**Kick-off: solar-powered vineyard field rover**

A university viticulture group needs a rover that drives the rows by itself, charges from the sun and serves as a landing place for its survey drone. We will build two a year. The group's own workshop will maintain them with a saw, lathe, mill and welding set. Aim for 18,000 euros each in bought parts and outside work.

**Work**
- Carry a 5 kg drone anywhere on the top, landing at twice its weight. Bring the top level for it on 10° slopes.
- Fit at least 300 W of solar panel. Parked on level ground, the top must tilt 35° one way lengthwise, or 15° to either side, to face the sun.
- Run 9 hours at an average of 150 W, on 24 V like the group's chargers.
- Reach 4 km/h. Climb 7° all day and 15° on short ramps.

**Ground and space**
- At most 1.3 m wide and 2.8 m long, driving straight with the top level.
- Turn round on a 6.5 m headland.
- At most 130 kg without the drone.
- No wheel may press on level soil with more than 25 kg.
- Take a 120 mm stone under any one wheel while the others keep their grip. Leave 120 mm clear under the body.

**People**
- Students work in the rows. At 2 km/h under its own guidance, on ground up to 5°, the rover must stop after touching someone ahead before it pushes them.
- Emergency stop to ISO 13850.

**Conditions**
- Rain, dust, mud and wet grass; no wading.
- One person must be able to take the battery out in the field without lifting the rover.

Layout, materials, processes and suppliers are open. Show me which targets are met, which are missed, and which need a test.

The designer's answer:

## What the vineyard asks for

I size for 135 kg: the 130 kg limit and the drone. On a 15° ramp, with an assumed rolling resistance of 5%, that needs 1,324 N × (0.259 + 0.048) = 407 N of push. At 7° it needs 227 N. Bumps count as three times the static load.

## Soft soil, tight headlands and a tilting roof

| Question | Chosen | Rejected | Why it loses |
|---|---|---|---|
| Soil load | Eight 400 mm wheels, in pairs on free rockers | Four wheels | 135 / 4 = 34 kg each, over 25 |
| Steering | Front unit turns on a free upright post, by wheel-speed difference | Rigid body, skid-steered | Drags both axles sideways over the grass |
| Lengthwise tilt | A crank lifts the tail, and the chassis tilts with the deck | Deck tilted about its middle | At 35° its end drops 1,070 × sin 35° = 614 mm; the pivot is only 602 mm up |
| Drive | Four gearmotors, one chain per wheel pair | Eight hub motors | Four more motors and drivers, against the cost aim |

One 180 W panel is too few, so two lie in line on a deck of 2,140 × 1,060 mm. The rear axle rolls freely ±30° against the chassis, so all four rockers stay loaded on twisted ground.

## Pushing 135 kg uphill

Each motor gives 0.38 Nm rated and 1.1 Nm peak at 3,000 rpm. In front, a 15.88:1 gearbox and 16:48 teeth give 18.1 Nm a side. At the rear, 28.93:1 and equal sprockets give 11.0 Nm. The front gets 62% of the torque and, by my estimate, nearly 60% of the weight.

Rated push is 2 × (18.1 + 11.0) / 0.2 = 291 N, or 262 N after a tenth of gearbox loss. That covers 7°. The 15° ramp takes 155% of rating, within the peak, so it is short duty.

The pinion sits on the rocker's axis, so the chain keeps its length as the rocker swings. The highest chain pull is at the rear: 31.8 Nm / 32.5 mm = 980 N. An idler presses the chain round the pinion, but the wrap stays short. The axles therefore slide in slots to keep the chain taut.

Each rocker turns on two 6005 bearings on a hollow 7075 spigot, with the drive shaft inside. In front, a bump and side grip put 3 × 398 N × 60 mm + 0.6 × 398 N × 330 mm = 150 Nm on its 25/16.5 mm section: 150,000 / 1,243 = 121 MPa, against a yield of about 500 MPa; fatigue at the bearing's shoulder is still to be worked out. A bump bends each fork tube with 3 × 199 N × 211 mm / 2 = 63 Nm, or 136 MPa of annealed 304's 205 MPa. Side grip comes on top and may call for a thicker tube.

## Turning without a steering motor

The post runs in two 20 × 42 mm taper roller bearings, above and below the spine. Turning on the spot, the front tyres scrub with about 0.6 × 199 N × 0.222 m × 4 = 106 Nm. After gearbox losses the front motors give 69 Nm rated and 200 Nm peak, so tight turns are also short duty.

At ±35° an acetal peg meets a round seat. The worst load comes with the front motors at peak, 52.4 Nm / 0.2 m = 262 N a side before losses: 262 N × 0.85 m / 0.098 m = 2.3 kN.

## Lifting the tail and rolling the deck

| Axis | Worst need | Available |
|---|---|---|
| Pitch, −5° to 40° nose down | Half the weight on the rear: 662 N × 474 / 148 mm = 2.1 kN, at the −5° end | 3 kN, with brake |
| Deck roll, ±20° | Drone landing at the edge: 98 N × 0.53 m = 52 Nm | 750 N × 0.184 m = 138 Nm, self-locking |

The pitch rod is in tension under this load, so it can't buckle. A bump triples the pull to 6.4 kN, above the 3 kN that it moves, so we buy an actuator rated to hold at least 6.4 kN. That may add weight and cost, and its holding strength is still to be tested.

The crank's leg has two 18 × 2 mm tubes. At the cheeks they carry 251 Nm / 33.4 mm = 7.5 kN each, or 75 MPa. A bump makes that about 225 MPa, above the 205 MPa yield of annealed 304 stainless, so the crank is S355, which yields at 355 MPa; fatigue at its welds has yet to be calculated. Side stays carry the sideways load.

The roll actuator holds only one cross rail. Closed 100 × 30 mm tubes between the rails bring the deck's twist to it, because slotted rails alone are soft in torsion.

## Two a year: stock, sheet and standard parts

No injection mould or casting die pays at this number. The cost aim also favours bicycle wheels, slotted profiles and laser-cut plate.

| Pieces | Material | Process and what it asks |
|---|---|---|
| Spine, deck rails | 6063-T6 profile | Sawn, drilled; slots take nuts anywhere |
| Torque tubes | 6063-T6 tube | Sawn square, welded to flanges |
| Forks, rocker hubs, rear axle | Stainless 304 | Bent, turned, sawn, TIG-welded; bores finished after welding |
| Crank | S355, zinc plated | Laser, sawn, turned, welded; bores reamed after |
| Plates, blocks, clevises | 6061-T6 | Laser or milled; dowels where pivots must line up |
| Box sides and skins, tray, tail bracket with its mast | 5052-H32 | Laser, bent or milled; inside bend radius at least the sheet's thickness |
| Drive shafts, yaw post | 42CrMo4 | Turned; bearing seats in one holding |
| Pinions | C45 | Turned, milled, broached |
| Yaw pegs | Acetal | Turned |
| Wheel discs | ASA | Formed and trimmed |

Motors, actuators, bearings, chains, panels, battery and all electronics but the stop circuit's board are bought.

## Leads across moving joints

Four slit conduits leave the box's rear wall through sealed glands. The two for the rear motors loop to leave room for steering, then follow the crank plates and leg. The other two serve the deck's nose and the tail. Each traction motor has one lead for power, brake and encoder. A short lead at the tail puts the upper stop button's contacts in series with the lower one's.

## Stopping on touch

A hoop ahead of the deck swings 33°, which moves its bar back 134 mm. The sensor trips after 11 mm and leaves 123 mm. From 2.5 km/h, down a 5° slope at grip 0.4, braking takes 0.694² / (2 × 3.05) = 79 mm. The other 44 mm allows about 60 ms for the relay and drivers.

A tilted deck leaves less travel, so the speed limit falls to 0.8 km/h, and to 0.5 km/h on the steepest ground.

## Building and servicing it

Weld the frames first, then finish their bores. Fit the front gearmotors to their spigots and bolt these into the box. Add the electronics and battery, then the front rockers, wheels and chains. Build up the spine with crank and actuators, lower it over the post, and attach the rear axle. The rear gearmotors, rockers, wheels and chains follow. Deck, panels and bumper come next, and the tail's boxes, stop buttons and leads last.

The 11 kg battery hangs on a door under the box. Pull its plug through the front hatch, take out four screws, slacken four, slide the door 8 mm and lower it. Door and pack are 108 mm high and pass out under the 147 mm floor.

## Check against the brief

| Target | Verdict |
|---|---|
| 300 W solar | Met: 360 W |
| Tilt 35° / 15° | Met: 40° nose down, 20° sideways when level and straight |
| Level on 10° slopes | Met across the slope or nose uphill; missed nose downhill, where only 5° is available. Is it enough if the rover turns nose uphill on the headland before the drone lands? |
| 5 kg drone | Roll drive met: 52 of 138 Nm; landing on the panels and 0.5 mm deck sheet between the rails to be tested |
| 9 h at 150 W, 24 V | Missed on the battery alone: 24 × 56 / 150 = 8.96 h, new and fully drained, and less with age. May we count on sun for the rest? If not, the battery must grow |
| 4 km/h | Met: 4.7 |
| 7° / 15° | Met by calculation, 15° as short duty; heating to be tested, as is grip on wet grass, where 15° needs 407 / 1,279 = 0.32 |
| 1.3 × 2.8 m | Met: 1.12 × 2.47 m |
| 6.5 m headland | 5.8 m by geometry; tyre scrub to be tested |
| 130 kg | Nominal 100 kg; by my estimate the pieces and leads add up to about 115 kg; to be weighed |
| 25 kg a wheel | About 20 kg in front at full mass with the deck level; a nose-down deck and a drone at a front corner add to it, to be worked out and weighed |
| 120 mm stone | Met: 444 × sin 20° = 152 mm |
| 120 mm under the body | Met when level: 139 mm; missed with the deck 35° nose down, when the floor's front edge is 93 mm up. The front chains beside the tyres have only 99 mm. Do these two count? If so, the floor must rise and the front sprockets shrink |
| Touch stop at 2 km/h | Met by calculation for someone standing, with the deck level and little steering; missed for anyone crouching below the bar, which is 825 mm up, and at full lock, where a front tyre is only 49 mm behind the bar; to be tested. A second touch bar must sit low ahead of the front tyres, turn with them, and lift as the box tilts nose down with the deck, or 35° would drive it into the ground; its travel, its lead on the deck's corners at full lock, and its clearance over stones, over the outgoing battery and with the deck nose down, have to be worked out |
| ISO 13850 | Height and colour met; the stop circuit's performance level is still to be shown. The lower tail button is 448 mm up, below the recommended 600, and with the deck at −5° it sinks another 1,810 × sin 5° = 158 mm. So a second button stands 325 mm higher, on a mast behind the rolling deck: 773 − 158 = 615 mm at −5°. Tilts beyond 33° lift it above the recommended 1,700; the lower one then serves, at most 330 + 118 × cos 40° + 1,810 × sin 40° = 1,584 mm up. Both sit on yellow boxes at the tail; the risk assessment must settle whether people ahead need one too |
| Rain, dust, mud | To be tested |
| Battery by one person | Met on level ground: 11 kg and its door; 108 mm on 20 mm battens passes under 147 mm |
| 18,000 euros | Not costed; four motors, bicycle wheels and stock profiles serve it, but quotes must be added up before release |

Some weak spots stay open. The bumper can't stop the rover from full speed, and it guards only the front. So the controller refuses to reverse under its own guidance; reversing and full speed need an operator who sees the way and holds a button down on the radio remote, and letting go stops the rover. The deck would meet a tyre if it used its full roll in every stance, so the controller limits roll by pitch and steering, and at zero pitch it stops the drives once roll and axle twist add up to 20°. Slack chains would jump on the pinions, so their tension belongs in the service plan. They wrap only 83° of the front pinions and 92° of the rear ones, below the usual 120°, so the idlers must be moved to give more. The upper stop button's mast rises 140 mm above the level deck, 60 mm behind it: landings at the tail, its shadow on the rear panel and the satellite receiver's view are to be tested.

The model that follows doesn't have the low touch bar or the moved idlers yet, and that holds up its release.

design.py (build123d, millimetres) builds the pieces and their assembly, and ends with product, the parts list, where each made piece names the folder of its shop programs. Its other words: bodies: what moves as one, the first standing still; joins: how the copies of a body hold; joints: a tree, each at 0 in the pose drawn; stops: copies that meet at the end of a range; loops: pins that close a linkage; couples: gears, screws, belts and cables; rolls: how it runs on the floor; springs: their two ends; cables: drawn only; order: each copy with the way it comes from, and how far; show: about six seconds of the product at work; along: threaded on before the wire is fixed; carries: the load of its use; yearly: how many are made in a year; spec: the ratings, loads, sizes and flows of such a product; drives: what moves each axis; tools: tool points with their payload. Part 1 of 5:

FILE: design.py
"""Agri.Q: an eight-wheeled, articulated vineyard rover under a solar deck that pitches and rolls."""

import math
from functools import cache

from build123d import *


# ---------------------------------------------------------------- layout
# Places are those of the level rover: x forward from the yaw axis, y to the left, z from the ground.
WHEEL_R = 200
ROCKER_REACH, ROCKER_DROP = 222, 130
PIVOT_Z = WHEEL_R + ROCKER_DROP
WHEELBASE = 1180
HALF_TRACK = 425
WALL_Y = 315  # outer face of the box's sides and of the motor cans
CRANK_X, CRANK_Z = -688, 212
ROLL_Z = 602
RIGHT, LEFT = -1, 1

PITCH, YAW, ROLL = 12, 11.5, 8.5
PITCH_RANGE = (-5, 40)
YAW_LIMIT = 35
ROLL_LIMIT = 20
AXLE_LIMIT = 30  # full lock at full pitch needs 29
ROCKER_RANGE = {"front": (-60, 25), "rear": (-32, 78)}  # what pitching needs, and 20 degrees each way for the ground
# The controller's limits keep the deck 12 clear of the tyres with every rocker swung its whole 20 degrees, so the rockers need no sensors.
# Roll by pitch: straight within 1 degree, steering up to 12, and up to full lock; None: it doesn't steer so far. Past 35 of pitch it stands still, and the rockers' stops meet 6 before the deck.
ROLL_ALLOWED = {-5: (5, 5, 5), 0: (20, 15, 10), 5: (18, 13, 8), 10: (15, 11, 5), 20: (10, 6, 1), 25: (7, 4, None), 30: (4, 1, None), 35: (1, None, None), 40: (0, None, None)}
# By pitch, the most that the deck's roll and the rear axle's twist, which the axle's sensor measures, may add up to. On the move 10 degrees are kept in hand, and the drives stop where they are used up.
TWIST_ALLOWED = {-5: 5, 0: 20, 5: 38, 10: 45}

# ---------------------------------------------------------------- threads and standard parts
COARSE = {3: 0.5, 4: 0.7, 5: 0.8, 6: 1, 8: 1.25, 12: 1.75, 16: 2}
CLEAR = {3: 3.4, 4: 4.5, 5: 5.5, 6: 6.6, 8: 9}
TAP_DRILL = {3: 2.5, 4: 3.3, 5: 4.2, 6: 5, 8: 6.8}
SINK = 2.24  # ISO 10642 head, in diameters
CAP_HEAD = {3: (5.5, 2.5), 4: (7, 3), 5: (8.5, 4), 6: (10, 5), 8: (13, 6)}  # across, key
BUTTON_HEAD = {4: (7.6, 2.2, 2.5), 5: (9.5, 2.75, 3), 6: (10.5, 3.3, 4), 8: (14, 4.4, 5)}  # across, high, key
LOCK_NUT = {6: (10, 5.2, 7), 12: (18, 10.8, 14.4), 16: (24, 14.8, 19.6)}  # across flats, hexagon, high
WASHER = {6: (6.4, 17, 3), 12: (13, 24, 2.5), 16: (17, 45, 6)}
BEARING = {"6001": (12, 17.1, 28, 8), "6005": (25, 32, 47, 12)}  # bore, inner ring, outside, wide
CIRCLIP = {28: (29.4, 1.2, 2.9, 4.8), 47: (49.5, 1.75, 4.4, 6.4)}  # DIN 472 by bore: groove, thick, band, lug
CIRCLIP_PLAY = 0.1
BUSH, AXLE_BUSH = (20, 24, 28, 2), (25, 30, 35, 2.5)  # ISO 2795 flanged bushes: bore, outside, flange across and thick
BUSH_BORE, BUSH_D, BUSH_L, BUSH_PLAY = *BUSH[:2], 20, 0.06
JOURNAL_D = BUSH_BORE - BUSH_PLAY
DOWEL_D, DOWEL_L, CROSS_DOWEL_L = 8, 32, 50  # ISO 2338
WELD_PLAY, LEAD_IN = 0.2, 0.5
SEAT_PRESS, CUP_PRESS, PIN_PRESS = 0.01, 0.03, 0.03  # M7 seats of the ball bearings, P7 of the tapered cups, S7 of the m6 pins
SEAT = {size: outside - SEAT_PRESS for size, (_, _, outside, _) in BEARING.items()}

# ---------------------------------------------------------------- wheel (z outward from its middle plane)
RIM_R, BEAD_R, RIM_HALF = 159, 152.5, 15  # 50-305 tyre
LEDGE_R, LEDGE_HALF, RIM_INSIDE = 146, 12.5, 132
SPOKES, SPOKE_PAIR, KNOB_ROWS = 24, 2.8, 32  # the spokes run in pairs, one from each flange, so many degrees off the pair's middle
HUB_HALF, HUB_FLANGE_D, HUB_FLANGE_Z = 43.5, 66, 25
HUB_PILOT, HUB_PCD, HUB_BOLTS = 34, 44, 6  # ISO six-bolt hub flange, M5
DISC_R, DISC_HOLE_R, DISC_T = 145.5, 30, 1
DISC_CONE = ((LEDGE_R - 8, LEDGE_HALF), (HUB_FLANGE_D / 2 + 2, HUB_FLANGE_Z))
TIES, TIE_R, TIE_SPAN, TIE_HOLE = 6, 128, 16, 5  # each tie goes through both discs and round a pair of spokes: a loop of 95
DISC_SEAM, SEAM_TIE_R, SEAM_TIE_SPAN = 1.5, 65, 14  # the outer disc's radial seam, and the tie that closes it near the hub
AXLE_D, AXLE_HALF, AXLE_THREAD = 12, 83, 20
HUB_FLOAT = 0.3  # the inboard bearing's seat is this much deeper, so that the axle's nuts load only the inner rings
VALVE, VALVE_ANGLE, VALVE_WINDOW = (7, 28), 45, (44, 20, 113)  # the window in the inner disc: long, wide, radius of its middle

# ---------------------------------------------------------------- chain drive (1/2 x 1/8 inch roller chain
CHAIN_PITCH, ROLLER_D, CHAIN_INSIDE, CHAIN_WIDE = 12.7, 7.75, 3.3, 7.5
TOOTH_T, TOOTH_SEAT, TOOTH_HIGH, TOOTH_CHAMFER = 3, 4, 3.5, 1
TIP_D = {16: 71, 48: 201}
PINION_TEETH, IDLER_TEETH = 16, 10
WHEEL_TEETH = {"front": 48, "rear": 16}
CHAIN_Z = HUB_HALF - TOOTH_T / 2
EYE_R, EYE_D, EYE_RIB, SPROCKET_RIM_R = 57, 49, 4, 84  # windows of the front sprocket
GEARBOX_RATIO = {"front": 15.88, "rear": 28.93}
MOTOR_RPM, MOTOR_RATED, MOTOR_PEAK = 3000, 0.38, 1.1

# ---------------------------------------------------------------- rocker (z outward from the wall)
WHEEL_PLANE = HALF_TRACK - WALL_Y
TUBE_D, TUBE_WALL, TUBE_BEND = 20, 2, 40
FORK_HALF, FORK_TIP, FORK_FLAT, FORK_HOLE = 62, 20, 40, 12.2
FORK_SLOT = (-7, 1)  # the axles slide out in these slots to take up the chain, and their nuts clamp them at 25 Nm
CROWN_X, CROWN_DROP = 10.5, 47
FORK_LENGTH = math.hypot(ROCKER_REACH - CROWN_X, ROCKER_DROP - CROWN_DROP)
FORK_SLOPE = math.degrees(math.atan2(ROCKER_DROP - CROWN_DROP, ROCKER_REACH - CROWN_X))
WEB_T, WEB_HALF, WEB_Z = 4, 25, 15
HUB_D, HUB_START, HUB_END, HUB_COLLAR = 56, 37, 132, (64, 51)
SEAT_IN, SEAT_OUT = 50, 103  # where the two 6005 begin
STOP_D, STOP_L, STOP_R, STOP_SUNK, STOP_PLAY, STOP_SLOT = 10, 32, 25, 20, 0.2, 12
WALL_T, WALL_BORE = 10, 64
FLANGE_D, FLANGE_T, FLANGE_PCD, FLANGE_BOLTS = 92, 6, 78, 4
BELL_END, GEARBOX_Z, GEARBOX_SEAT = 36, -4, 16
GEARBOX_D, GEARBOX_PILOT, GEARBOX_PCD, GEARBOX_SHAFT, GEARBOX_KEY = 62, 40, 52, 14, 5  # size 62 planetary gearbox
NUT_THREAD, NUT_PITCH, NUT_END, NUT_FLATS, NUT_FLAT_L = 24, 1.5, 143, 36, 10
SPIGOT_END, SHAFT_SEAT = 128, 131.5
SOCKET_DEPTH, SOCKET_SLOT = 22, 21
PINION_END, PINION_HUB, PINION_BOSS = 165, 32, 17.5
KEY_W, KEY_L, KEY_Z, KEY_SINK, KEYWAY_TO = 4, 22, 152.5, 2.5, 7.8  # DIN 6885 key on a 12 shaft
IDLER_ALONG, IDLER_UP, IDLER_LAND = {"front": 57, "rear": 68}, 30, 10
CLAMP_W, CLAMP_T, CLAMP_GAP, CLAMP_HALF, CLAMP_BOLT = 20, 13, 0.5, 21, 15

# ---------------------------------------------------------------- box
BOX_TOP, BOX_BOTTOM, BOX_HALF = 428, 147, 215
SHOULDER_R, CHINE_R, BOX_LEAN, SKIN_T = 55, 20, 14, 1.5
SKIRT, SEAM_GAP = 8, 1  # the covers end this far under their shoulders
COVER_SCREW_X, FLOOR_SCREW_X, WALL_SCREWS = (50, 142), 90, (25, 185)
SKIN_SCREW_Y, SKIN_THREAD = WALL_Y - 4, 10
FOAM, FOAM_GAP, SEAL_LIP, V_RING = 3, 2, 2.5, (7, 10.5, 9.3, 1.5)  # foam is squeezed by a third, the lip by a fifth; V-ring: section, free and fitted height, grip
POCKET_RIM, POCKET_TOP, POCKET_LAND, POCKET_DEPTH = 18, 8, 54, 7
SWITCH_AT, SWITCH_HOLE, SWITCH_PLATE, SWITCH_FRAME, SWITCH_BOLT = (80, 46), 44, 58, 65, 24
SOCKET_AT, TOGGLE_AT = (15, 74), (145, 46)
BEAM_W, BEAM_H, BEAM_WALL, BEAM_R, BEAM_PORT = 80, 40, 3, 4, (-250, 18)
HATCH_L, HATCH_W, HATCH_T, HATCH_AT, HATCH_FRAME = 450, 136, 1, 117, (460, 172, 16)
HATCH_OPENING, FILTER_T, SEAL = (404, 106, 6), 20, (12, 1.5)
HATCH_SCREWS = [(x, y) for x in (-215, 215) for y in (-58, 58)]
FRAME_SCREWS = [(x, y) for x in (-215, 0, 215) for y in (-78, 78)]
LOUVRE, LOUVRE_PITCH, LOUVRE_COUNT = (92, 7, 3), (102, 10.5), (4, 10)
CLINCH_HOLE, STANDOFF_HOLE, STANDOFF_L, FRAME_STANDOFF_HOLE = 5.4, 4.2, 10, 7.1
MOTOR_GLAND, DECK_GLAND, FITTING_AT, FITTING_L = 38, 95, 170, 28
FITTING = {25: (33, 34, 20.5), 32: (40, 41, 26.5)}  # conduit glands by thread: body, across flats, bore
FITTING_PLAY, FITTING_SEAL_T, FITTING_SEAT = 0.5, 2, 1.6  # in the wall's hole; the sealing washer, and what it is squeezed to
GLAND_SEAL_L, MOTOR_LEAD = 12, 9
GLAND_GRIP = {"Motor": 2, "Axle": 2, "Deck": 1.5, "Tail": 1.5}  # an insert is so much larger than its gland's bore, which squeezes its rubber by 11 to 13%
GLANDS = {  # place across the rear wall, thread, and a hole for each lead: diameter, radius and angle of its middle; 1.5 of rubber at least lies round each
    "Motor": (-MOTOR_GLAND, 25, [(MOTOR_LEAD, 0, 0)]),
    "Axle": (MOTOR_GLAND, 25, [(MOTOR_LEAD, 2.5, 0), (4, 5.5, 180)]),
    "Deck": (-DECK_GLAND, 25, [(d, 5, 90 * k) for k, d in enumerate((4, 4, 6, 4))]),
    "Tail": (DECK_GLAND, 32, [(d, 8, 60 * k) for k, d in enumerate((6, 5, 6, 5, 7, 5))]),
}
RADIO_AT, RADIO_PORT, GROMMET_HOLE = (105, 235), (-90, 235), 12
BATTERY, BATTERY_FLANGE, BATTERY_BOLT = (200, 400, 90), (236, 4), (110, 150)  # one layer of upright cells
BATTERY_SOCKET_AT, BATTERY_PLUG, BATTERY_POLE = (80, -75), (37, 34, 16, 15), 8  # socket and plug: wide, long, high, and the nose; each lead lies so far off the middle
BATTERY_LOOP, BATTERY_LEAD_X = 110, 17  # how far the leads' slack loop reaches across the pack, and where they rise
DOOR, DOOR_T, DOOR_OPENING = (288, 442, 8), 2, (242, 420, 6)
DOOR_HANGERS, DOOR_LOCKS = ([(i * 134, j * y) for i in (-1, 1) for j in (-1, 1)] for y in (60, 180))  # screws in keyholes, and in round holes
DOOR_SCREWS = DOOR_HANGERS + DOOR_LOCKS
DOOR_SLIDE, DOOR_DROP, KEYHOLE, GASKET_T, DOOR_STANDOFF = 8, 120, 8.5, 3.5, 4
DOOR_SEAT = DOOR_STANDOFF - SKIN_T  # the screws clamp the door on steel standoffs, with the gasket squeezed to this
WEEP_D, WEEP_AT = 4, (130, 270)
TRAY_T, TRAY_BEND, TRAY_HALF, TRAY_LEG, TRAY_SPAN, TRAY_FOOT, TRAY_HIGH = 3, 3, 168, 100, 215, 28, 138
TRAY_BOLT, TRAY_PORT, TRAY_PORT_Y, TRAY_CORNER, TRAY_WINDOW = (75, TRAY_SPAN + 20), (72, 28), 14, 5, (150, 80)
BOARD, BOARD_HOLES, BOARD_AT = (100, 80, 1.6), (90, 70), (108, -55)
BOARD_PLUGS = {"supply": (29, 30), "coil": (13, 30), "button": (-3, 31), "right bumper": (-18, 31), "left bumper": (-31, 31), "computer": (29, -30), "signals": (1.5, -31), "drivers": (-27, -31)}
UNIT_EAR, UNIT_BASE, PLUG_H = 10, 3, 8
UNITS = {  # length, width, height and places on the tray
    "Traction driver": ((80, 56, 30), [(-110, y) for y in (-178, -115, 115, 178)]),
    "Actuator driver": ((50, 40, 22), [(-100, y) for y in (-58, 58)]),
    "Power block": ((108, 36, 30), [(-102, 0)]),
    "Computer": ((90, 100, 36), [(108, -155)]),
    "Solar regulator": ((90, 100, 40), [(108, 155)]),
    "Contactor": ((50, 46, 46), [(120, 18)]),
    "Fuse holder": ((76, 26, 24), [(118, 72)]),
    "Autopilot": ((56, 46, 16), [(3, -35)]),
}
RADIO, RADIO_LEAD, USB = (64, 44, 22), (12, 14, 22), (8, 12, 4.5)  # the plug: aside, up, long; its USB A nose

# ---------------------------------------------------------------- chassis
SPINE_REAR, SPINE_FRONT, SPINE_Z, SPINE_W, SPINE_H = -1608, 428, 530, 40, 80
SPINE_BOTTOM, SPINE_TOP = SPINE_Z - SPINE_H / 2, SPINE_Z + SPINE_H / 2
SPINE_CORE, POST_HOLE = 20, 25
SLOT_W, SLOT_LIP, SLOT_NUT_T, SLOT_NUT_L = 8.2, 2.2, 5.5, 20  # slot 8 profiles
FOOT_D, FOOT_T, FOOT_SLEEVE, FOOT_L, FOOT_BORE = 120, 16, 50, 47, 24
FOOT_Z, FOOT_HOLE = BOX_TOP - SKIN_T - FOAM_GAP, FOOT_D + 2
HOUSING, HOUSING_HOLE, HOUSING_SEAT, HOUSING_BOLT, HOUSING_HEAD, HOUSING_SINK = (104, 64, 22), 21, 16, 42, 14, 9
HOUSING_PILOT, HOUSING_RELIEF = (POST_HOLE - 0.05, 2), (35, 3)  # the pilots line both bearings up
CONE = (20, 42, 15, 12)  # tapered roller bearing 32004
CUP_SEAT = CONE[1] - CUP_PRESS
CAP_BOLT, CAP_THREAD, CAP_T, CAP_H, YAW_SENSOR_L = 27, 10, 4, 32, 28
PEG_D, PEG_L, PEG_PIN, PEG_AT = 18, 44.5, (12, 65), (35, 92)
BAR_T, BAR_W, BAR_HUB, BAR_BOLT, BAR_DOWEL, KNOB_AT = 20, 30, 68, 48, 30, (-15, 96)  # bar and arms in one piece
YAW_STOP_T, YAW_STOP_BOLTS, YAW_STOP_LAND, YAW_STOP_WING, YAW_STOP_SHY = 15, (68, 122), 12, (80, 117), 2.5  # the wings' faces run between two radii, so many degrees short of the pegs' middles
CHEEK, CHEEK_BOLT, CHEEK_STEP, CHEEK_SEAM = (104, 78, 5), 42, (50, 9), 1
PLATE_T, PLATE_NOSE, PLATE_FRONT, PLATE_KNEE, GUSSET = 6, 24, 183, 205, 85
PLATE_BOLT_X, PLATE_WINDOW = 168, (104, 52)
POST_W, POST_T, POST_START, POST_BOLTS = 30, 20, 34, (150, 235)
STRAP_W, STRAP_T, STRAP_START = 25, 10, 223
ROLL_FOOT_Z, ROLL_ARM = 290, 235
PIN_GRIP = SPINE_W + 2 * PLATE_T + 0.5
CLEVIS_L, CLEVIS_W, CLEVIS_BASE, CLEVIS_GAP, CLEVIS_H, CLEVIS_R, CLEVIS_BOLT, CLEVIS_PIN = 80, 28, 12, 18, 38, 11, 27, 10
BLOCK_BASE, BLOCK_T, BLOCK_FACE, BLOCK_BACK, BLOCK_BOLTS, BLOCK_DOWEL = 12, 21.5, 20.5, 84, (-34, -58), -76
TAIL_T, TAIL_BEND, TAIL_W, TAIL_L, TAIL_H, TAIL_AT, TAIL_BOX_AT = 6, 9, 90, 195, 92, 135, 155  # the stop button's head stands 19 clear of the shelf
RECEIVER, TAIL_BOX, ANTENNA_D, ANTENNA_H = (76, 86, 110), (56, 70, 56), 44, 185
SOCKET_D, SOCKET_L, SOCKET_Z = 12, 10, 28  # M12 plugs of the units out of doors
MAST_FACE, MAST_BOX_Z, LINK_Z = 61, 297, (46, 14)  # the upper stop button stands 325 above the lower one; the lead between them has its sockets so far from the lower and the upper box's base
CONDUIT_D, CONDUIT_BEND, CLIP_T, CLIP_BOLT = 25, 78, 1.5, 19
CONDUIT_RING = 6  # in a conduit's 20 bore the leads' middles lie within this radius
TAIL_CLIPS, NOSE_CLIPS, PLATE_CLIP, PLATE_CLIP_ANGLE = (-545, -920, -1180, -1420), (160, 240), (105, 135), 70
LEG_TIES, LEG_CONDUIT = (230, 380), 41

# ---------------------------------------------------------------- crank and rear axle (x along the leg from the crank's pivot)
LEVER, LEVER_ANGLE = 240, 44
CRANK_CHEEK_T, CRANK_BOSS_R, CRANK_EYE_R, CRANK_TAIL = 5, 30, 13, (100, 22)
SLEEVE_D, CRANK_HUB_L, ROLL_HOUSING_D, ROLL_HOUSING_L = 32, 35, 35, 60
LEG_D, LEG_WALL, LEG_START, LEG_SPREAD, LEG_WEB = 18, 2, 18, (19, 9.3), (3, 350)
STAY_D, STAY_START = 14, 45  # a stay on each side makes the leg stiff sideways
STAY_Y = LEG_D / 2 + CRANK_CHEEK_T + STAY_D / 2
AXLE_BEAM, AXLE_BEAM_WALL, AXLE_BEAM_R, AXLE_BEAM_HALF = 40, 2, 3, 311
AXLE_SENSOR, AXLE_SENSOR_Y = (30, 28, 18), 65  # on the beam's rear face, left of the middle
CAN_D, CAN_WALL, CAN_MOUTH, CAN_MITRE, CAN_LIP = 100, 1.5, 165, 50, 4
AXLE_RISE = (AXLE_BEAM + CAN_D) / 2
CRANK_SPAN = math.hypot(WHEELBASE + CRANK_X, PIVOT_Z - CRANK_Z)
LEG_LENGTH = math.sqrt(CRANK_SPAN**2 - AXLE_RISE**2)
LEG_SLOPE = math.degrees(math.asin((PIVOT_Z - CRANK_Z) / CRANK_SPAN) - math.asin(AXLE_RISE / CRANK_SPAN))
COLLAR_D, COLLAR_T, COLLAR_FILLET, END_PLAY = 64, 10, 0.8, 0.2
JOURNAL_L = ROLL_HOUSING_L + 2 * (AXLE_BUSH[3] + END_PLAY)
COLLAR_X = LEG_LENGTH - JOURNAL_L / 2 - COLLAR_T
LEG_TAPER = math.degrees(math.atan2(LEG_SPREAD[0] - LEG_SPREAD[1], COLLAR_X - LEG_START))
LEG_TUBE_L, STAY_L = round(COLLAR_X - LEG_START - 0.3, 1), round(COLLAR_X - STAY_START - 0.1, 1)
ROLL_STOP = (62, 70, 10)
EYE_W = CLEVIS_GAP - 0.5
PITCH_ROD, PITCH_TUBE_END, ROLL_ROD, ROLL_TUBE_END = 455, 675, 200, 240

# ---------------------------------------------------------------- deck
DECK_L, DECK_HALF, RAIL, RAIL_Z, RAIL_CORE = 2140, 530, 30, 649, 5
DECK_X = (SPINE_REAR + SPINE_FRONT) / 2
RAIL_SLOT_DEPTH, RAIL_ACCESS = 9, 11
END_RAIL = (DECK_L - RAIL) / 2
CROSS_RAILS = (-END_RAIL, -END_RAIL / 2, CRANK_X - DECK_X, END_RAIL / 2, END_RAIL)
# Closed tubes between the cross rails carry the deck's twist to the rail that the actuator holds. They lie beside the middle, clear of the yaw sensor and the junction boxes.
TORQUE_W, TORQUE_WALL, TORQUE_Y = 100, 1.5, 85
TORQUE_FLANGE, TORQUE_BOLT, TORQUE_VENT = (156, 4), 65, (76, 16)
DECK_SKIN_T, LAMINATE_T, CELL_T = 0.5, 2, 0.4
PANEL, PANEL_PITCH, PANEL_X, CELL, CELL_PITCH, CELL_CORNER, CELLS = 1002, 1005, -585, 156, 159, 9, 6
JUNCTION, JUNCTION_AT = (70, 50, 14), (430, 110)
PAD_X = (373, 458)
HANGER_T, HANGER_HALF, HANGER_FOOT, HANGER_R, HANGER_BOLT = 28, 45, 8, 18, 33
SIGN_H, SIGN_T, SIGN_SLANT, SIGN_GAP = 130, 4, 15, 28
SIDE_SIGN, SIDE_SIGN_BOLT, SIDE_SIGN_X = 860, 330, {RIGHT: -1200, LEFT: -80}
END_SIGN, END_SIGN_BOLT, NOSE_SIGN_Y, TAIL_SIGN_Y, END_SIGN_UP = 480, 170, -255, 280, 12
# A push lifts the hoop; with the deck pitched it slides the hinges back against their springs. The sensors trip after 3.5 degrees or 6 mm.
# That leaves 120 mm to stop in while the deck is within 5 degrees of the horizon. Beyond, the bar may jam on what it meets and only the slide counts: 17, 16 and 14 mm at full pitch on these slopes.
# Under its own guidance the rover keeps to these speeds (km/h, by the slope that its inertial units measure; deck level, or not). Downhill on damp grass, grip 0.4, it needs 100, 15, 15 and 12 mm.
# It never reverses under its own guidance. Reversing and full speed need a button held down on the operator's remote.
SPEED_ALLOWED = {5: (2.5, 0.8), 10: (0.7, 0.7), 15: (0.5, 0.5)}
HINGE_X, BUMPER_T, BUMPER_SHOULDER, BUMPER_PLAY, BUMPER_SENSOR_L, SENSOR_GAP = 400, 8, 9, 0.3, 45, 1
HOOP_HALF = DECK_HALF + BUMPER_T + BUMPER_PLAY + BUMPER_SHOULDER + TUBE_WALL
HOOP_TAIL, HOOP_FLAT, HOOP_KNEE, HOOP_RISE, HOOP_SLOPES = 110, 127, 88, 218, (11, 47)
HOOP_SWING, HOOP_SLIDE, HOOP_REST, HOOP_STOP, HOOP_TARGET = 33, 30, 62, 45, (100, 8.5)  # places along the leg and the tail; the target lies under the tail's middle
BUMPER_PIN, BUMPER_TIP, BUMPER_FLATS, BUMPER_TAP = 12, (7, 8.5), 10, 11  # the tip reaches into the rail's slot
BUMPER_HEAD = (18, 2)  # the pin's head runs in a recess behind the plate, so the hoop's legs can't spread
SPRING_D, SPRING_WIRE, SPRING_COILS, SPRING_FREE = 8.5, 1, 38, 108  # 14 N at rest, 31 N pushed home
BUMPER_POST, BUMPER_POST_SINK = (14, 20), (10.5, 11.5)
BUMPER_BOLTS, BUMPER_PLATE = (-95, 30), [(-110, 15), (-110, -40), (-14, -58), (22, -15), (74, -15), (74, 15)]


# ================================================================ sketches and features that pieces share
def polar(radius, angle, about=(0, 0)):
    return (about[0] + radius * math.cos(math.radians(angle)), about[1] + radius * math.sin(math.radians(angle)))


def circle_of(diameter, count, start=0):
    return [polar(diameter / 2, start + 360 * k / count) for k in range(count)]


def corners(x, y):
    return [(i * x, j * y) for i in (-1, 1) for j in (-1, 1)]


def steps(start, *rows, edge=0.5, bore=False):
    """A turned line as (radius, z) points. Each row is a diameter, the z where it ends, and its own chamfer if it has one; proud corners get the chamfer."""
    inward, points = (1 if bore else -1), []
    for k, (d, end, *own) in enumerate(rows):
        size = own[0] if own else edge
        first, last = (d and (not 0 <= j < len(rows) or inward * (rows[j][0] - d) / 2 > size) for j in (k - 1, k + 1))
        points += [(d / 2 + inward * size, start), (d / 2, start + size)] if first else [(d / 2, start)]
        points += [(d / 2, end - size), (d / 2 + inward * size, end)] if last else [(d / 2, end)]
        start = end
    return points


def outline(points, plane=Plane.XY):
    with BuildSketch(plane) as sketch:
        Polygon(*points, align=None)
    return sketch.sketch


def section(outside, inside=None):
    """Half the section of a turned piece, to revolve about z."""
    return outline([*outside, *(inside[::-1] if inside else [(0, outside[-1][1]), (0, outside[0][1])])], Plane.XZ)


def groove(diameter, start, end):
    return outline([(diameter / 2, start), (diameter, start), (diameter, end), (diameter / 2, end)], Plane.XZ)


def tapped(size, depth):
    """A blind tapped hole, down from z = 0; the drill goes three pitches further."""
    core, bottom = TAP_DRILL[size] / 2, depth + 3 * COARSE[size]
    with BuildPart() as hole:
        revolve(outline([(0, 0), (size / 2, 0), (size / 2, -depth), (core, -depth), (core, -bottom), (0, -bottom - 0.6 * core)], Plane.XZ), Axis.Z)
    return hole.part


def lead_in(diameter):
    """The chamfer at the mouth of a bore that runs down from z = 0."""
    return Solid.make_cone(diameter / 2 - LEAD_IN, diameter / 2 + LEAD_IN, 2 * LEAD_IN, Plane.XY.offset(-2 * LEAD_IN))


def link(a, ra, b, rb):
    """Two circles and the tangents between them."""
    along = math.degrees(math.atan2(b[1] - a[1], b[0] - a[0]))
    side = math.degrees(math.acos((ra - rb) / math.dist(a, b)))
    with BuildSketch() as sketch:
        with BuildLine():
            ThreePointArc(polar(ra, along + side, a), polar(-ra, along, a), polar(ra, along - side, a))
            Line(polar(ra, along - side, a), polar(rb, along - side, b))
            ThreePointArc(polar(rb, along - side, b), polar(rb, along, b), polar(rb, along + side, b))
            Line(polar(rb, along + side, b), polar(ra, along + side, a))
        make_face()
    return sketch.sketch


def pitch_radius(teeth):
    return CHAIN_PITCH / 2 / math.sin(math.pi / teeth)


def toothed(teeth, plane=Plane.XY):
    """A sprocket's outline, with a roller's seat on +x. Each flank is an arc about the next roller."""
    radius, step, flank = pitch_radius(teeth), 360 / teeth, CHAIN_PITCH - TOOTH_SEAT
    lean, edges = math.degrees(math.asin(TOOTH_HIGH / flank)), []
    for k in range(teeth):
        before, here, after = (polar(radius, step * (k + j)) for j in (-1, 0, 1))
        ahead, behind = step * (k + 0.5) + 90, step * (k - 0.5) - 90
        edges += [
            Edge.make_three_point_arc(polar(TOOTH_SEAT, behind, here), polar(radius - TOOTH_SEAT, step * k), polar(TOOTH_SEAT, ahead, here)),
            Edge.make_three_point_arc(*(polar(-flank, ahead + lean * f, after) for f in (0, 0.5, 1))),
            Edge.make_line(polar(-flank, ahead + lean, after), polar(flank, ahead - lean, here)),
            Edge.make_three_point_arc(*(polar(flank, ahead - lean * f, here) for f in (1, 0.5, 0))),
        ]
    return plane * Face(Wire(edges))


def tooth_blank(teeth):
    """The chamfered tips lead the teeth in between the chain's plates."""
    return section(steps(0, (TIP_D[teeth], TOOTH_T), edge=TOOTH_CHAMFER))


FLAT_HALF = math.pi * (TUBE_D - TUBE_WALL) / 4 + TUBE_WALL / 2


def flattened(length):
    """The end of a tube pressed shut: thin along x, up from z = 0, and round again 1.2 diameters past the flat."""
    half = FLAT_HALF - TUBE_WALL

    def shut(z, r):
        return Wire([edge for s in (1, -1) for edge in (Edge.make_line((s * r, -s * half, z), (s * r, s * half, z)), Edge.make_three_point_arc((s * r, s * half, z), (0, s * (half + r), z), (-s * r, s * half, z)))])

    def full(z, r):
        return Wire([Edge.make_three_point_arc(*((*polar(r, a), z) for a in span)) for span in ((-60, 0, 60), (60, 90, 120), (120, 180, 240), (240, 270, 300))])

    top = length + 1.2 * TUBE_D
    with BuildPart() as end:
        add(Solid.make_loft([shut(0, TUBE_WALL), shut(length, TUBE_WALL), full(top, TUBE_D / 2)], ruled=True))
        add(Solid.make_loft([shut(length + 0.3, 0.1), full(top, TUBE_D / 2 - TUBE_WALL)], ruled=True), mode=Mode.SUBTRACT)
    return end.part


def ring(outside, inside, plane=Plane.XY):
    with BuildSketch(plane) as sketch:
        Circle(outside / 2)
        Circle(inside / 2, mode=Mode.SUBTRACT)
    return sketch.sketch


def hexagon(flats, z=0):
    with BuildSketch(Plane.XY.offset(z)) as sketch:
        RegularPolygon(flats / 2, 6, major_radius=False)
    return sketch.sketch


ON_BASE = (Align.CENTER, Align.CENTER, Align.MIN)

# ================================================================ wheels
WHEEL_SEAT = HUB_HALF - BEARING["6001"][3]
AXLE_LINE = steps(-AXLE_HALF, (AXLE_D, AXLE_HALF), edge=1.2)
HUB_BORE, RING_LAND = 24, 17
HUB_SLEEVE = (steps(-WHEEL_SEAT, (RING_LAND, 2 - WHEEL_SEAT), (HUB_BORE - 1, WHEEL_SEAT - 2), (RING_LAND, WHEEL_SEAT), edge=0.3),  # the hub's bore centres it for the axle
              steps(-WHEEL_SEAT, (12.2, WHEEL_SEAT), edge=0.3, bore=True))
SPACER_L = FORK_HALF - TUBE_WALL - HUB_HALF
AXLE_SPACER = steps(0, (24, 3), (RING_LAND, SPACER_L), edge=0.3), steps(0, (12.2, SPACER_L), edge=0.3, bore=True)  # the flange bridges the fork's slot
DISC_LINE = [(DISC_R, LEDGE_HALF), *DISC_CONE, (DISC_HOLE_R, HUB_FLANGE_Z)]
TIE_HOLES = [polar(s * TIE_SPAN / 2, 360 * k / TIES + 90, polar(TIE_R, 360 * k / TIES)) for k in range(TIES) for s in (-1, 1)]
SEAM_HOLES = [(SEAM_TIE_R, s * SEAM_TIE_SPAN / 2) for s in (-1, 1)]


def make_tyre():
    centre = [(192, -6), (WHEEL_R, -5), (WHEEL_R, 5), (192, 6)]
    middle = [(192, 4), (WHEEL_R, 5), (WHEEL_R - 3, 14), (189, 14)]
    shoulder = [(188, 14), (196, 16), (190, 26), (181, 22)]
    knobs = [(centre, 0), *(([(r, s * z) for r, z in knob], turn) for knob, turn in ((middle, 180 / KNOB_ROWS), (shoulder, 0)) for s in (-1, 1))]
    with BuildPart() as tyre:
        with BuildSketch(Plane.XZ):
            with BuildLine():
                for s in (-1, 1):
                    Polyline((RIM_R, s * 10), (BEAD_R, s * 10), (BEAD_R, s * (RIM_HALF - 2)), (RIM_R, s * (RIM_HALF - 2)), (RIM_R, s * RIM_HALF))
                    ThreePointArc((RIM_R, s * RIM_HALF), (168, s * 23.5), (180, s * 24.5))
                    ThreePointArc((RIM_R, s * 10), (169, s * 19.5), (179, s * 20))
                    Polyline((180, s * 24.5), (190, s * 17), (194.5, s * 8), (194.5, 0))
                    Polyline((179, s * 20), (186, s * 13), (190, s * 5), (190, 0))
            make_face()
        revolve(axis=Axis.Z)
        blocks = [Solid.revolve(outline(knob, Plane.XZ).face(), 5, Axis.Z).rotate(Axis.Z, turn + 0.3) for knob, turn in knobs]
        add([block.rotate(Axis.Z, 360 * k / KNOB_ROWS) for block in blocks for k in range(KNOB_ROWS)])
    return tyre.part


def make_rim():
    half = [(RIM_INSIDE, 4), (LEDGE_R - 7, LEDGE_HALF), (LEDGE_R, LEDGE_HALF), (LEDGE_R, RIM_HALF), (RIM_R, RIM_HALF), (RIM_R, RIM_HALF - 2), (BEAD_R, RIM_HALF - 2)]
    with BuildPart() as rim:
        revolve(outline([*half, *((r, -z) for r, z in half[::-1])], Plane.XZ), Axis.Z)
        spokes = []
        for k in range(SPOKES):
            angle = 720 * (k // 2) / SPOKES + SPOKE_PAIR * (-1) ** k
            start = Vector(*polar(HUB_FLANGE_D / 2 + 0.1, angle), (HUB_FLANGE_Z - 2) * (-1) ** k)
            run = Vector(*polar(136, angle), 0) - start
            spokes.append(Solid.make_cylinder(1, run.length, Plane(start, z_dir=run)))
        add(spokes)
        with Locations(Plane((*polar(RIM_INSIDE + 1, VALVE_ANGLE), 0), z_dir=(*polar(-1, VALVE_ANGLE), 0))):
            Cylinder(VALVE[0] / 2, VALVE[1], align=ON_BASE)
    return rim.part


def make_wheel_hub():
    seat, face = SEAT["6001"], HUB_HALF - TOOTH_T
    with BuildPart() as hub:
        revolve(section(steps(-HUB_HALF, (36, -HUB_FLANGE_Z), (HUB_FLANGE_D, 4 - HUB_FLANGE_Z), (30, HUB_FLANGE_Z - 4), (HUB_FLANGE_D, HUB_FLANGE_Z), (54, face), (HUB_PILOT - 0.1, HUB_HALF), edge=0.3),
                        steps(-HUB_HALF, (seat, HUB_FLOAT - WHEEL_SEAT), (HUB_BORE, WHEEL_SEAT), (seat, HUB_HALF), edge=0.3, bore=True)), Axis.Z)
        with Locations((0, 0, face)), PolarLocations(HUB_PCD / 2, HUB_BOLTS):
            Hole(2.5, 12)
    return hub.part


def disc_height(radius):
    """The cone's inner face at that radius."""
    (r0, z0), (r1, z1) = DISC_CONE
    return z0 + (z1 - z0) * (r0 - radius) / (r0 - r1)


def plain_disc():
    with BuildPart() as disc:
        revolve(outline([*DISC_LINE, *((r, z + DISC_T) for r, z in DISC_LINE[::-1])], Plane.XZ), Axis.Z)
        with Locations(*TIE_HOLES):
            Hole(TIE_HOLE / 2)
    return disc.part


def make_wheel_disc():
    with BuildPart() as disc:
        add(plain_disc())
        Box(WHEEL_R, DISC_SEAM, HUB_HALF, align=(Align.MIN, Align.CENTER, Align.MIN), mode=Mode.SUBTRACT)
        with Locations(*SEAM_HOLES):
            Hole(TIE_HOLE / 2)
    return disc.part


def valve_window():
    with BuildSketch() as sketch, PolarLocations(VALVE_WINDOW[2], 1, 180 - VALVE_ANGLE):
        SlotOverall(*VALVE_WINDOW[:2])
    return sketch.sketch


def make_inner_wheel_disc():
    with BuildPart() as disc:
        add(plain_disc())
        extrude(valve_window(), HUB_HALF, dir=(0, 0, 1), mode=Mode.SUBTRACT)
    return disc.part


def tie_loop(span, low, high, wide):
    """A closed tie through two holes, round all that lies between two heights; its head is left off."""
    with BuildPart() as tie:
        with BuildSketch(Plane.YZ), Locations((0, (low + high) / 2)):
            RectangleRounded(span + 1.2, high - low + 2.4, 1.2)
            Rectangle(span - 1.2, high - low, mode=Mode.SUBTRACT)
        extrude(amount=wide / 2, both=True)
    return tie.part


def make_cable_tie(wide=3.5):
    high = disc_height(TIE_R - wide / 2) + DISC_T
    return tie_loop(TIE_SPAN, -high, high, wide)


def make_seam_tie(wide=2.5):
    return tie_loop(SEAM_TIE_SPAN, disc_height(SEAM_TIE_R + wide / 2), disc_height(SEAM_TIE_R - wide / 2) + DISC_T, wide)


def make_wheel_axle():
    with BuildPart() as axle:
        revolve(section(AXLE_LINE), Axis.Z)
    return axle.part


def make_hub_sleeve():
    with BuildPart() as sleeve:
        revolve(section(*HUB_SLEEVE), Axis.Z)
    return sleeve.part


def make_axle_spacer():
    with BuildPart() as spacer:
        revolve(section(*AXLE_SPACER), Axis.Z)
    return spacer.part


def sprocket_plate(end):
    with BuildSketch() as windows:
        Circle(SPROCKET_RIM_R)
        Circle(EYE_R * math.cos(math.pi / HUB_BOLTS), mode=Mode.SUBTRACT)
        with PolarLocations(EYE_R, HUB_BOLTS, 30):
            Circle(EYE_D / 2 + EYE_RIB + 0.5, mode=Mode.SUBTRACT)
            Circle(EYE_D / 2)
    with BuildSketch() as plate:
        add(toothed(WHEEL_TEETH[end]))
        Circle(HUB_PILOT / 2 + 0.05, mode=Mode.SUBTRACT)
        with PolarLocations(HUB_PCD / 2, HUB_BOLTS):
            Circle(5.3 / 2, mode=Mode.SUBTRACT)
        if end == "front":
            add(windows.sketch, mode=Mode.SUBTRACT)
    return plate.sketch


def wheel_sprocket(end):
    with BuildPart() as sprocket:
        extrude(sprocket_plate(end), TOOTH_T, dir=(0, 0, 1))
        revolve(tooth_blank(WHEEL_TEETH[end]), Axis.Z, mode=Mode.INTERSECT)
    return sprocket.part


def make_front_sprocket():
    return wheel_sprocket("front")


def make_rear_sprocket():
    return wheel_sprocket("rear")


# ================================================================ rockers
SEAT_W = BEARING["6005"][3]
NUT_START, PINION_START = SEAT_OUT + SEAT_W, SHAFT_SEAT + BEARING["6001"][3]
HUB_LINES = steps(HUB_START, HUB_COLLAR, (HUB_D, HUB_END)), steps(HUB_START, (SEAT["6005"], HUB_END), bore=True)
RING_D, RING_T = CIRCLIP[47][:2]
RING_GROOVES = [(RING_D, start, start + RING_T + CIRCLIP_PLAY) for start in (SEAT_IN + SEAT_W - CIRCLIP_PLAY, SEAT_OUT - RING_T)]
NUT_GROOVE = (CIRCLIP[28][0], PINION_START, PINION_START + CIRCLIP[28][1] + CIRCLIP_PLAY)
SPIGOT_LINES = (steps(GEARBOX_Z, (WALL_BORE - 0.05, 0), (FLANGE_D, FLANGE_T), (WALL_BORE, BELL_END), (31.5, SEAT_IN), (25, NUT_START - 0.5), (NUT_THREAD, SPIGOT_END, 1)),
                steps(GEARBOX_Z, (GEARBOX_PILOT, 0), (30, 30), (16.5, SPIGOT_END), bore=True))
SPIGOT_RELIEF = (21.8, NUT_START - 0.5, NUT_START + 2.5)
SLEEVE_MIDDLE = (SEAT_IN + SEAT_W + SEAT_OUT) / 2
SPIGOT_SLEEVE = (steps(SEAT_IN + SEAT_W, (30, SLEEVE_MIDDLE - 3), (BEARING["6005"][2] - 1, SLEEVE_MIDDLE + 3), (30, SEAT_OUT), edge=0.3),  # the collar centres it in the hub for the spigot
                 steps(SEAT_IN + SEAT_W, (25.2, SEAT_OUT), edge=0.3, bore=True))
NUT_LINES = steps(NUT_START, (31.5, NUT_START + 2), (40, NUT_END)), steps(NUT_START, (NUT_THREAD, SHAFT_SEAT), (SEAT["6001"], NUT_END), bore=True)
SHAFT_END = PINION_END - 0.5
SHAFT_LINES = steps(0, (26, 28), (15, SHAFT_SEAT), (12, SHAFT_END)), steps(0, (GEARBOX_SHAFT, SOCKET_DEPTH), (0, SHAFT_END), bore=True)
SHAFT_TAP = 14
TEETH_Z = WHEEL_PLANE + CHAIN_Z - TOOTH_T / 2
PINION_LINES = (steps(PINION_START, (PINION_BOSS, NUT_END + 2), (PINION_HUB, TEETH_Z), (TIP_D[PINION_TEETH], TEETH_Z + TOOTH_T, TOOTH_CHAMFER), (PINION_HUB, PINION_END), edge=0.3),
                steps(PINION_START, (12, PINION_END), edge=0.3, bore=True))
END_WASHER = steps(0, (20, 3), edge=0.3), steps(0, (CLEAR[5], 3), edge=0.3, bore=True)
GEARBOX_BOLTS, GEARBOX_HEAD = circle_of(GEARBOX_PCD, 4, 45), 9.5


def fork_slot():
    with BuildSketch() as sketch, Locations((sum(FORK_SLOT) / 2, 0)):
        SlotCenterToCenter(FORK_SLOT[1] - FORK_SLOT[0], FORK_HOLE)
    return sketch.sketch


def make_fork():
    """One tube round the tyre from axle end to axle end; x runs from the axle to the crown."""
    start = FORK_FLAT - FORK_TIP + 1.2 * TUBE_D
    with BuildPart() as fork:
        with BuildLine() as path:
            FilletPolyline((start, 0, FORK_HALF), (FORK_LENGTH, 0, FORK_HALF), (FORK_LENGTH, 0, -FORK_HALF), (start, 0, -FORK_HALF), radius=TUBE_BEND)
        sweep(ring(TUBE_D, TUBE_D - 2 * TUBE_WALL, Plane((start, 0, FORK_HALF), z_dir=(1, 0, 0))), path.wire())
        with Locations(*(Plane((-FORK_TIP, 0, s * FORK_HALF), x_dir=(0, 0, 1), z_dir=(1, 0, 0)) for s in (-1, 1))):
            add(flattened(FORK_FLAT))
        extrude(fork_slot(), FORK_HALF + TUBE_D, both=True, mode=Mode.SUBTRACT)
    return fork.part


def make_rocker_web():
    with BuildPart() as web:
        with BuildSketch():
            Polygon((-WEB_HALF, -CROWN_DROP), (WEB_HALF, -CROWN_DROP), (WEB_HALF + 4, -HUB_D / 4), (-WEB_HALF - 4, -HUB_D / 4), align=None)
            Circle(HUB_D / 2, mode=Mode.SUBTRACT)
            with Locations((-CROWN_X, -CROWN_DROP), (CROWN_X, -CROWN_DROP)):
                Circle(TUBE_D / 2, mode=Mode.SUBTRACT)
            with Locations((0, -CROWN_DROP)):
                Rectangle(CROWN_X, TUBE_D / 2, mode=Mode.SUBTRACT)
        extrude(amount=WEB_T)
    return web.part


def inner_groove(diameter, start, end):
    return outline([(0, start), (diameter / 2, start), (diameter / 2, end), (0, end)], Plane.XZ)


def stop_slot(end):
    """The arc in which the stop pin runs; its round ends stop the rocker."""
    half = (ROCKER_RANGE[end][1] - ROCKER_RANGE[end][0]) / 2 - math.degrees(STOP_PLAY / STOP_R)
    with BuildSketch(Plane.XY.offset(HUB_START)) as sketch:
        SlotArc(Edge.make_three_point_arc(*(polar(STOP_R, s * half - 90) for s in (-1, 0, 1))), STOP_D + 2 * STOP_PLAY)
    return sketch.sketch


def rocker_hub(end):
    with BuildPart() as hub:
        revolve(section(*HUB_LINES), Axis.Z)
        for sizes in RING_GROOVES:
            revolve(inner_groove(*sizes), Axis.Z, mode=Mode.SUBTRACT)
        extrude(stop_slot(end), STOP_SLOT, dir=(0, 0, 1), mode=Mode.SUBTRACT)
    return hub.part


def make_front_rocker_hub():
    return rocker_hub("front")


def make_rear_rocker_hub():
    return rocker_hub("rear")


def make_spigot():
    with BuildPart() as spigot:
        revolve(section(*SPIGOT_LINES), Axis.Z)
        revolve(groove(*SPIGOT_RELIEF), Axis.Z, mode=Mode.SUBTRACT)
        with Locations(*circle_of(FLANGE_PCD, FLANGE_BOLTS)):
            Hole(CLEAR[6] / 2)
        with Locations((0, 0, BELL_END)):
            with Locations(*GEARBOX_BOLTS):
                CounterBoreHole(CLEAR[5] / 2, GEARBOX_HEAD / 2, BELL_END - GEARBOX_SEAT)
            with Locations((0, -STOP_R)):
                Hole((STOP_D - PIN_PRESS) / 2, STOP_SUNK + 2)
    return spigot.part


def make_spigot_sleeve():
    with BuildPart() as sleeve:
        revolve(section(*SPIGOT_SLEEVE), Axis.Z)
    return sleeve.part


def make_spigot_nut():
    """Clamps the rocker's bearings and carries the drive shaft's."""
    with BuildPart() as nut:
        revolve(section(*NUT_LINES), Axis.Z)
        revolve(inner_groove(*NUT_GROOVE), Axis.Z, mode=Mode.SUBTRACT)
        with Locations(*((0, s * (NUT_FLATS / 2 + 5), NUT_END - NUT_FLAT_L) for s in (-1, 1))):
            Box(40, 10, NUT_FLAT_L, align=ON_BASE, mode=Mode.SUBTRACT)
    return nut.part


def make_drive_shaft():
    with BuildPart() as shaft:
        revolve(section(*SHAFT_LINES), Axis.Z)
        with BuildSketch(Plane.YZ):
            SlotOverall(2 * SOCKET_SLOT, GEARBOX_KEY, rotation=90)
        extrude(amount=20, mode=Mode.SUBTRACT)
        with BuildSketch(Plane.YZ.offset(6 - KEY_SINK)), Locations((0, KEY_Z)):
            SlotOverall(KEY_L, KEY_W, rotation=90)
        extrude(amount=KEY_W, mode=Mode.SUBTRACT)
        with Locations((0, 0, SHAFT_END)):
            add(tapped(5, SHAFT_TAP), mode=Mode.SUBTRACT)
    return shaft.part


def make_pinion():
    with BuildPart() as pinion:
        revolve(section(*PINION_LINES), Axis.Z)
        extrude(toothed(PINION_TEETH), PINION_END, mode=Mode.INTERSECT)
        with Locations((KEYWAY_TO / 2, 0, 0)):
            Box(KEYWAY_TO, KEY_W, PINION_END, align=ON_BASE, mode=Mode.SUBTRACT)
    return pinion.part


def make_end_washer():
    with BuildPart() as washer:
        revolve(section(*END_WASHER), Axis.Z)
    return washer.part


def clamp_section(top):
    """Half of the idler's clamp, seen along the fork's tube: x up, y away from the joint."""
    with BuildSketch() as sketch:
        with Locations(((top - CLAMP_HALF) / 2, CLAMP_GAP + CLAMP_T / 2)):
            RectangleRounded(top + CLAMP_HALF, CLAMP_T, 1.5)
        Circle(TUBE_D / 2, mode=Mode.SUBTRACT)
    return sketch.sketch


def make_idler_arm():
    with BuildPart() as arm:
        extrude(clamp_section(IDLER_UP + IDLER_LAND), CLAMP_W / 2, both=True)
        with Locations(Plane.XZ):
            with Locations((-CLAMP_BOLT, 0), (CLAMP_BOLT, 0)):
                Hole(2.5)
            with Locations((IDLER_UP, 0)):
                Hole(4)
    return arm.part


def make_idler_cap():
    with BuildPart() as cap:
        extrude(clamp_section(CLAMP_HALF), CLAMP_W / 2, both=True)
        with Locations(Plane.XZ), Locations((-CLAMP_BOLT, 0), (CLAMP_BOLT, 0)):
            Hole(CLEAR[5] / 2)
    return cap.part


IDLER_STAND = FORK_HALF - CLAMP_GAP - CLAMP_T - CHAIN_Z
IDLER_AT = {end: polar(IDLER_UP, 90 - FORK_SLOPE, polar(along, -FORK_SLOPE, (CROWN_X, -CROWN_DROP))) for end, along in IDLER_ALONG.items()}


def make_idler():
    with BuildPart() as idler:
        extrude(toothed(IDLER_TEETH), TOOTH_T / 2, both=True)
        Cylinder(13, 7)
        Hole(6.6)
    return idler.part


def make_idler_race():
    with BuildPart() as race:
        extrude(ring(13, 8, Plane.XY.offset(-4)), 4 + IDLER_STAND)
    return race.part

@cache
def chain_run(end):
    """The chain's pins, and the angle of one seated roller on each sprocket. It runs clockwise: pinion, idler, leading wheel, trailing wheel."""
    wheels = [((0, 0), PINION_TEETH, 1), (IDLER_AT[end], IDLER_TEETH, -1), *(((s * ROCKER_REACH, -ROCKER_DROP), WHEEL_TEETH[end], 1) for s in (1, -1))]
    radii = [sense * pitch_radius(teeth) for _, teeth, sense in wheels]
    normals, strands = [], []
    for k, (a, _, _) in enumerate(wheels):
        b, ra, rb = wheels[(k + 1) % 4][0], radii[k], radii[(k + 1) % 4]
        normals.append(math.degrees(math.atan2(b[1] - a[1], b[0] - a[0]) + math.acos((ra - rb) / math.dist(a, b))))
        strands.append((polar(ra, normals[k], a), polar(rb, normals[k], b)))
    wraps = [sense * (normals[k - 1] - normals[k]) % 360 * teeth / 360 for k, (_, teeth, sense) in enumerate(wheels)]
    free = sum(math.dist(*strand) for strand in strands)
    links = round(sum(wraps) + free / CHAIN_PITCH)
    pitch, pins, seats, done = free / (links - sum(wraps)), [], [], 0
    for k, (centre, teeth, sense) in enumerate(wheels):
        seats.append(normals[k - 1] - sense * (len(pins) - done) * 360 / teeth + 90 * (1 - sense))
        while len(pins) < done + wraps[k]:
            pins.append(polar(radii[k], normals[k - 1] - sense * (len(pins) - done) * 360 / teeth, centre))
        done += wraps[k]
        while len(pins) < min(done + math.dist(*strands[k]) / pitch, links):
            pins.append(polar((len(pins) - done) * pitch, normals[k] - 90, strands[k][0]))
        done += math.dist(*strands[k]) / pitch
    return pins, seats


def chain(end):
    pins = [Vector(*pin) for pin in chain_run(end)[0]]
    outer, inner = [], []
    for before, here, after in zip(pins[-1:] + pins, pins, pins[1:] + pins[:1]):
        for centre, along, spots, half in ((here, after - before, (-2.2, 2.2), 4.3), ((here + after) / 2, after - here, (0,), 2.9)):
            along = along.normalized()
            for edge, side in ((outer, 1), (inner, -1)):
                edge += [centre + along * spot + Vector(-along.Y, along.X) * side * half for spot in spots]
    band = Face(Wire.make_polygon(outer), [Wire.make_polygon(inner)])
    with BuildPart() as loop:
        plates = [Solid.extrude(Pos(0, 0, s * CHAIN_INSIDE / 2) * band, (0, 0, s * (CHAIN_WIDE - CHAIN_INSIDE) / 2)) for s in (-1, 1)]
        rollers = [Solid.make_cylinder(ROLLER_D / 2, CHAIN_INSIDE, Plane(pin - Vector(0, 0, CHAIN_INSIDE / 2))) for pin in pins]
        add(plates[0].fuse(plates[1], *rollers), clean=False)
    return loop.part


def make_front_chain():
    return chain("front")


def make_rear_chain():
    return chain("rear")


MOTOR_END = GEARBOX_Z - 222


def make_gearmotor():
    """Plug, encoder, parking brake, motor and planetary gearbox in one line."""
    with BuildPart() as case:
        revolve(section(steps(MOTOR_END, (18, MOTOR_END + 10), (44, -198), (56, -172), (52, -169), (60, -82), (54, -76), (GEARBOX_D, GEARBOX_Z), (GEARBOX_PILOT - 0.05, GEARBOX_Z + 3), edge=0.8)), Axis.Z)
        with Locations((0, 0, GEARBOX_Z)):
            Hole(GEARBOX_SHAFT / 2 + 0.05, 20)
            with Locations(*GEARBOX_BOLTS):
                Hole(2.5, 12)
    return case.part


def make_gearmotor_shaft():
    with BuildPart() as shaft:
        revolve(section(steps(GEARBOX_Z - 19.9, (GEARBOX_SHAFT - 0.02, SOCKET_DEPTH - 1))), Axis.Z)
        with BuildSketch(Plane.YZ), Locations((0, 10)):
            SlotOverall(18, GEARBOX_KEY - 0.02, rotation=90)
        extrude(amount=GEARBOX_SHAFT / 2 + 2)
    return shaft.part


def make_key():
    with BuildPart() as key:
        with BuildSketch(Plane.YZ):
            SlotOverall(KEY_L - 0.1, KEY_W, rotation=90)
        extrude(amount=KEY_W)
    return key.part


# ================================================================ box
LEAN = math.radians(BOX_LEAN)
KNEE = (BOX_HALF, BOX_TOP - SHOULDER_R - SKIRT)
WALL_L = (KNEE[1] - BOX_BOTTOM - CHINE_R * (1 - math.sin(LEAN))) / math.cos(LEAN)
CHINE = polar(-CHINE_R, -BOX_LEAN, polar(-WALL_L, 90 - BOX_LEAN, KNEE))
FLOOR_Z = BOX_BOTTOM + SKIN_T
BEAM_HALF = WALL_Y - WALL_T
PEGS, KNOBS, BAR_BOLTS, BAR_DOWELS = ([(x, side * y) for side in (RIGHT, LEFT)] for x, y in (PEG_AT, KNOB_AT, (KNOB_AT[0], BAR_BOLT), (KNOB_AT[0], BAR_DOWEL)))
PEG_HOLE, DOWEL_HOLE = PEG_PIN[0] - PIN_PRESS, DOWEL_D - PIN_PRESS
FOOT_LINES = steps(-FOOT_L, (FOOT_SLEEVE - WELD_PLAY, 0), (FOOT_D, FOOT_T)), steps(-FOOT_L, (FOOT_BORE, FOOT_T), bore=True)


def wall_plane(way):
    """The outer face of the front (1) or rear (-1) wall: y up the slant from the chine, z outward."""
    x, z = polar(CHINE_R, -BOX_LEAN, CHINE)
    return Plane((way * x, 0, z), x_dir=(0, way, 0), z_dir=(way * math.cos(LEAN), 0, -math.sin(LEAN)))


def box_section(inset, plane=Plane.XZ):
    top = [polar(SHOULDER_R - inset, a, (BOX_HALF - SHOULDER_R, BOX_TOP - SHOULDER_R)) for a in (90, 45, 0)]
    knee = (BOX_HALF - inset, KNEE[1] + inset * math.tan(LEAN / 2))
    low = [polar(CHINE_R - inset, a, CHINE) for a in (-BOX_LEAN, -45, -90)]
    with BuildSketch(plane) as sketch:
        with BuildLine():
            Line((0, BOX_TOP - inset), top[0])
            ThreePointArc(*top)
            Polyline(top[2], knee, low[0])
            ThreePointArc(*low)
            Line(low[2], (0, BOX_BOTTOM + inset))
            mirror(about=Plane.YZ)
        make_face()
    return sketch.sketch


def skin_screws(y):
    """Seats of the screws that hold the tub, and the covers, to the edge of one side."""
    tub = [Plane((x, y, BOX_BOTTOM), z_dir=(0, 0, -1)) for x in (-FLOOR_SCREW_X, FLOOR_SCREW_X)]
    tub += [wall_plane(way).shift_origin(wall_plane(way).from_local_coords((way * y, up, 0))) for way in (-1, 1) for up in WALL_SCREWS]
    return tub, [Plane((x, y, BOX_TOP)) for x in (*COVER_SCREW_X, *(-x for x in COVER_SCREW_X))]


def skin(keep_top, gap=SEAM_GAP):
    """The box's skin above or below its seam."""
    edge, lean = ((KNEE[0], KNEE[1] + gap), 0) if keep_top else (polar(-gap, 90 - BOX_LEAN, KNEE), BOX_LEAN)
    inner, outer = (polar(out, -lean, edge) for out in (-10, 10))
    half = [inner, outer, (outer[0], BOX_TOP + 10 if keep_top else BOX_BOTTOM - 10)]
    with BuildSketch(Plane.XZ) as sketch:
        add(box_section(0, Plane.XY))
        add(box_section(SKIN_T, Plane.XY), mode=Mode.SUBTRACT)
        add(outline([*half, *((-x, z) for x, z in half[::-1])]), mode=Mode.INTERSECT)
    return sketch.sketch


def unit_holes(size, at):
    return [(at[0] + s * (size[0] + UNIT_EAR) / 2, at[1]) for s in (-1, 1)]


def floor_holes():
    with BuildSketch() as sketch:
        RectangleRounded(*DOOR_OPENING)
        with Locations(*DOOR_SCREWS):
            Circle(FRAME_STANDOFF_HOLE / 2)
        with Locations(*corners(*TRAY_BOLT)):
            Circle(CLEAR[4] / 2)
        with Locations(*corners(*WEEP_AT)):
            Circle(WEEP_D / 2)
    return sketch.sketch


def make_tub():
    with BuildPart() as tub:
        extrude(skin(False), WALL_Y, both=True)
        with Locations(*skin_screws(-SKIN_SCREW_Y)[0], *skin_screws(SKIN_SCREW_Y)[0]):
            Hole(CLEAR[4] / 2, 5)
        with BuildSketch(Plane.XY.offset(FLOOR_Z)):
            add(floor_holes())
        with BuildSketch(wall_plane(1)), Locations((0, HATCH_AT)):
            RectangleRounded(*HATCH_OPENING)
            with Locations(*FRAME_SCREWS):
                Circle(FRAME_STANDOFF_HOLE / 2)
        with BuildSketch(wall_plane(-1)):
            for y, size, _ in GLANDS.values():
                with Locations((-y, FITTING_AT)):
                    Circle((size + FITTING_PLAY) / 2)
        extrude(amount=-5, mode=Mode.SUBTRACT)
    return tub.part


def door_plate():
    with BuildSketch() as sketch:
        RectangleRounded(*DOOR)
        with Locations(*corners(*BATTERY_BOLT)):
            Circle(CLEAR[6] / 2, mode=Mode.SUBTRACT)
        with Locations(*DOOR_LOCKS):
            Circle(CLEAR[4] / 2, mode=Mode.SUBTRACT)
        with Locations(*DOOR_HANGERS):
            with Locations((0, -DOOR_SLIDE / 2)):
                SlotCenterToCenter(DOOR_SLIDE, CLEAR[4], rotation=90, mode=Mode.SUBTRACT)
            with Locations((0, -DOOR_SLIDE)):
                Circle(KEYHOLE / 2, mode=Mode.SUBTRACT)
    return sketch.sketch
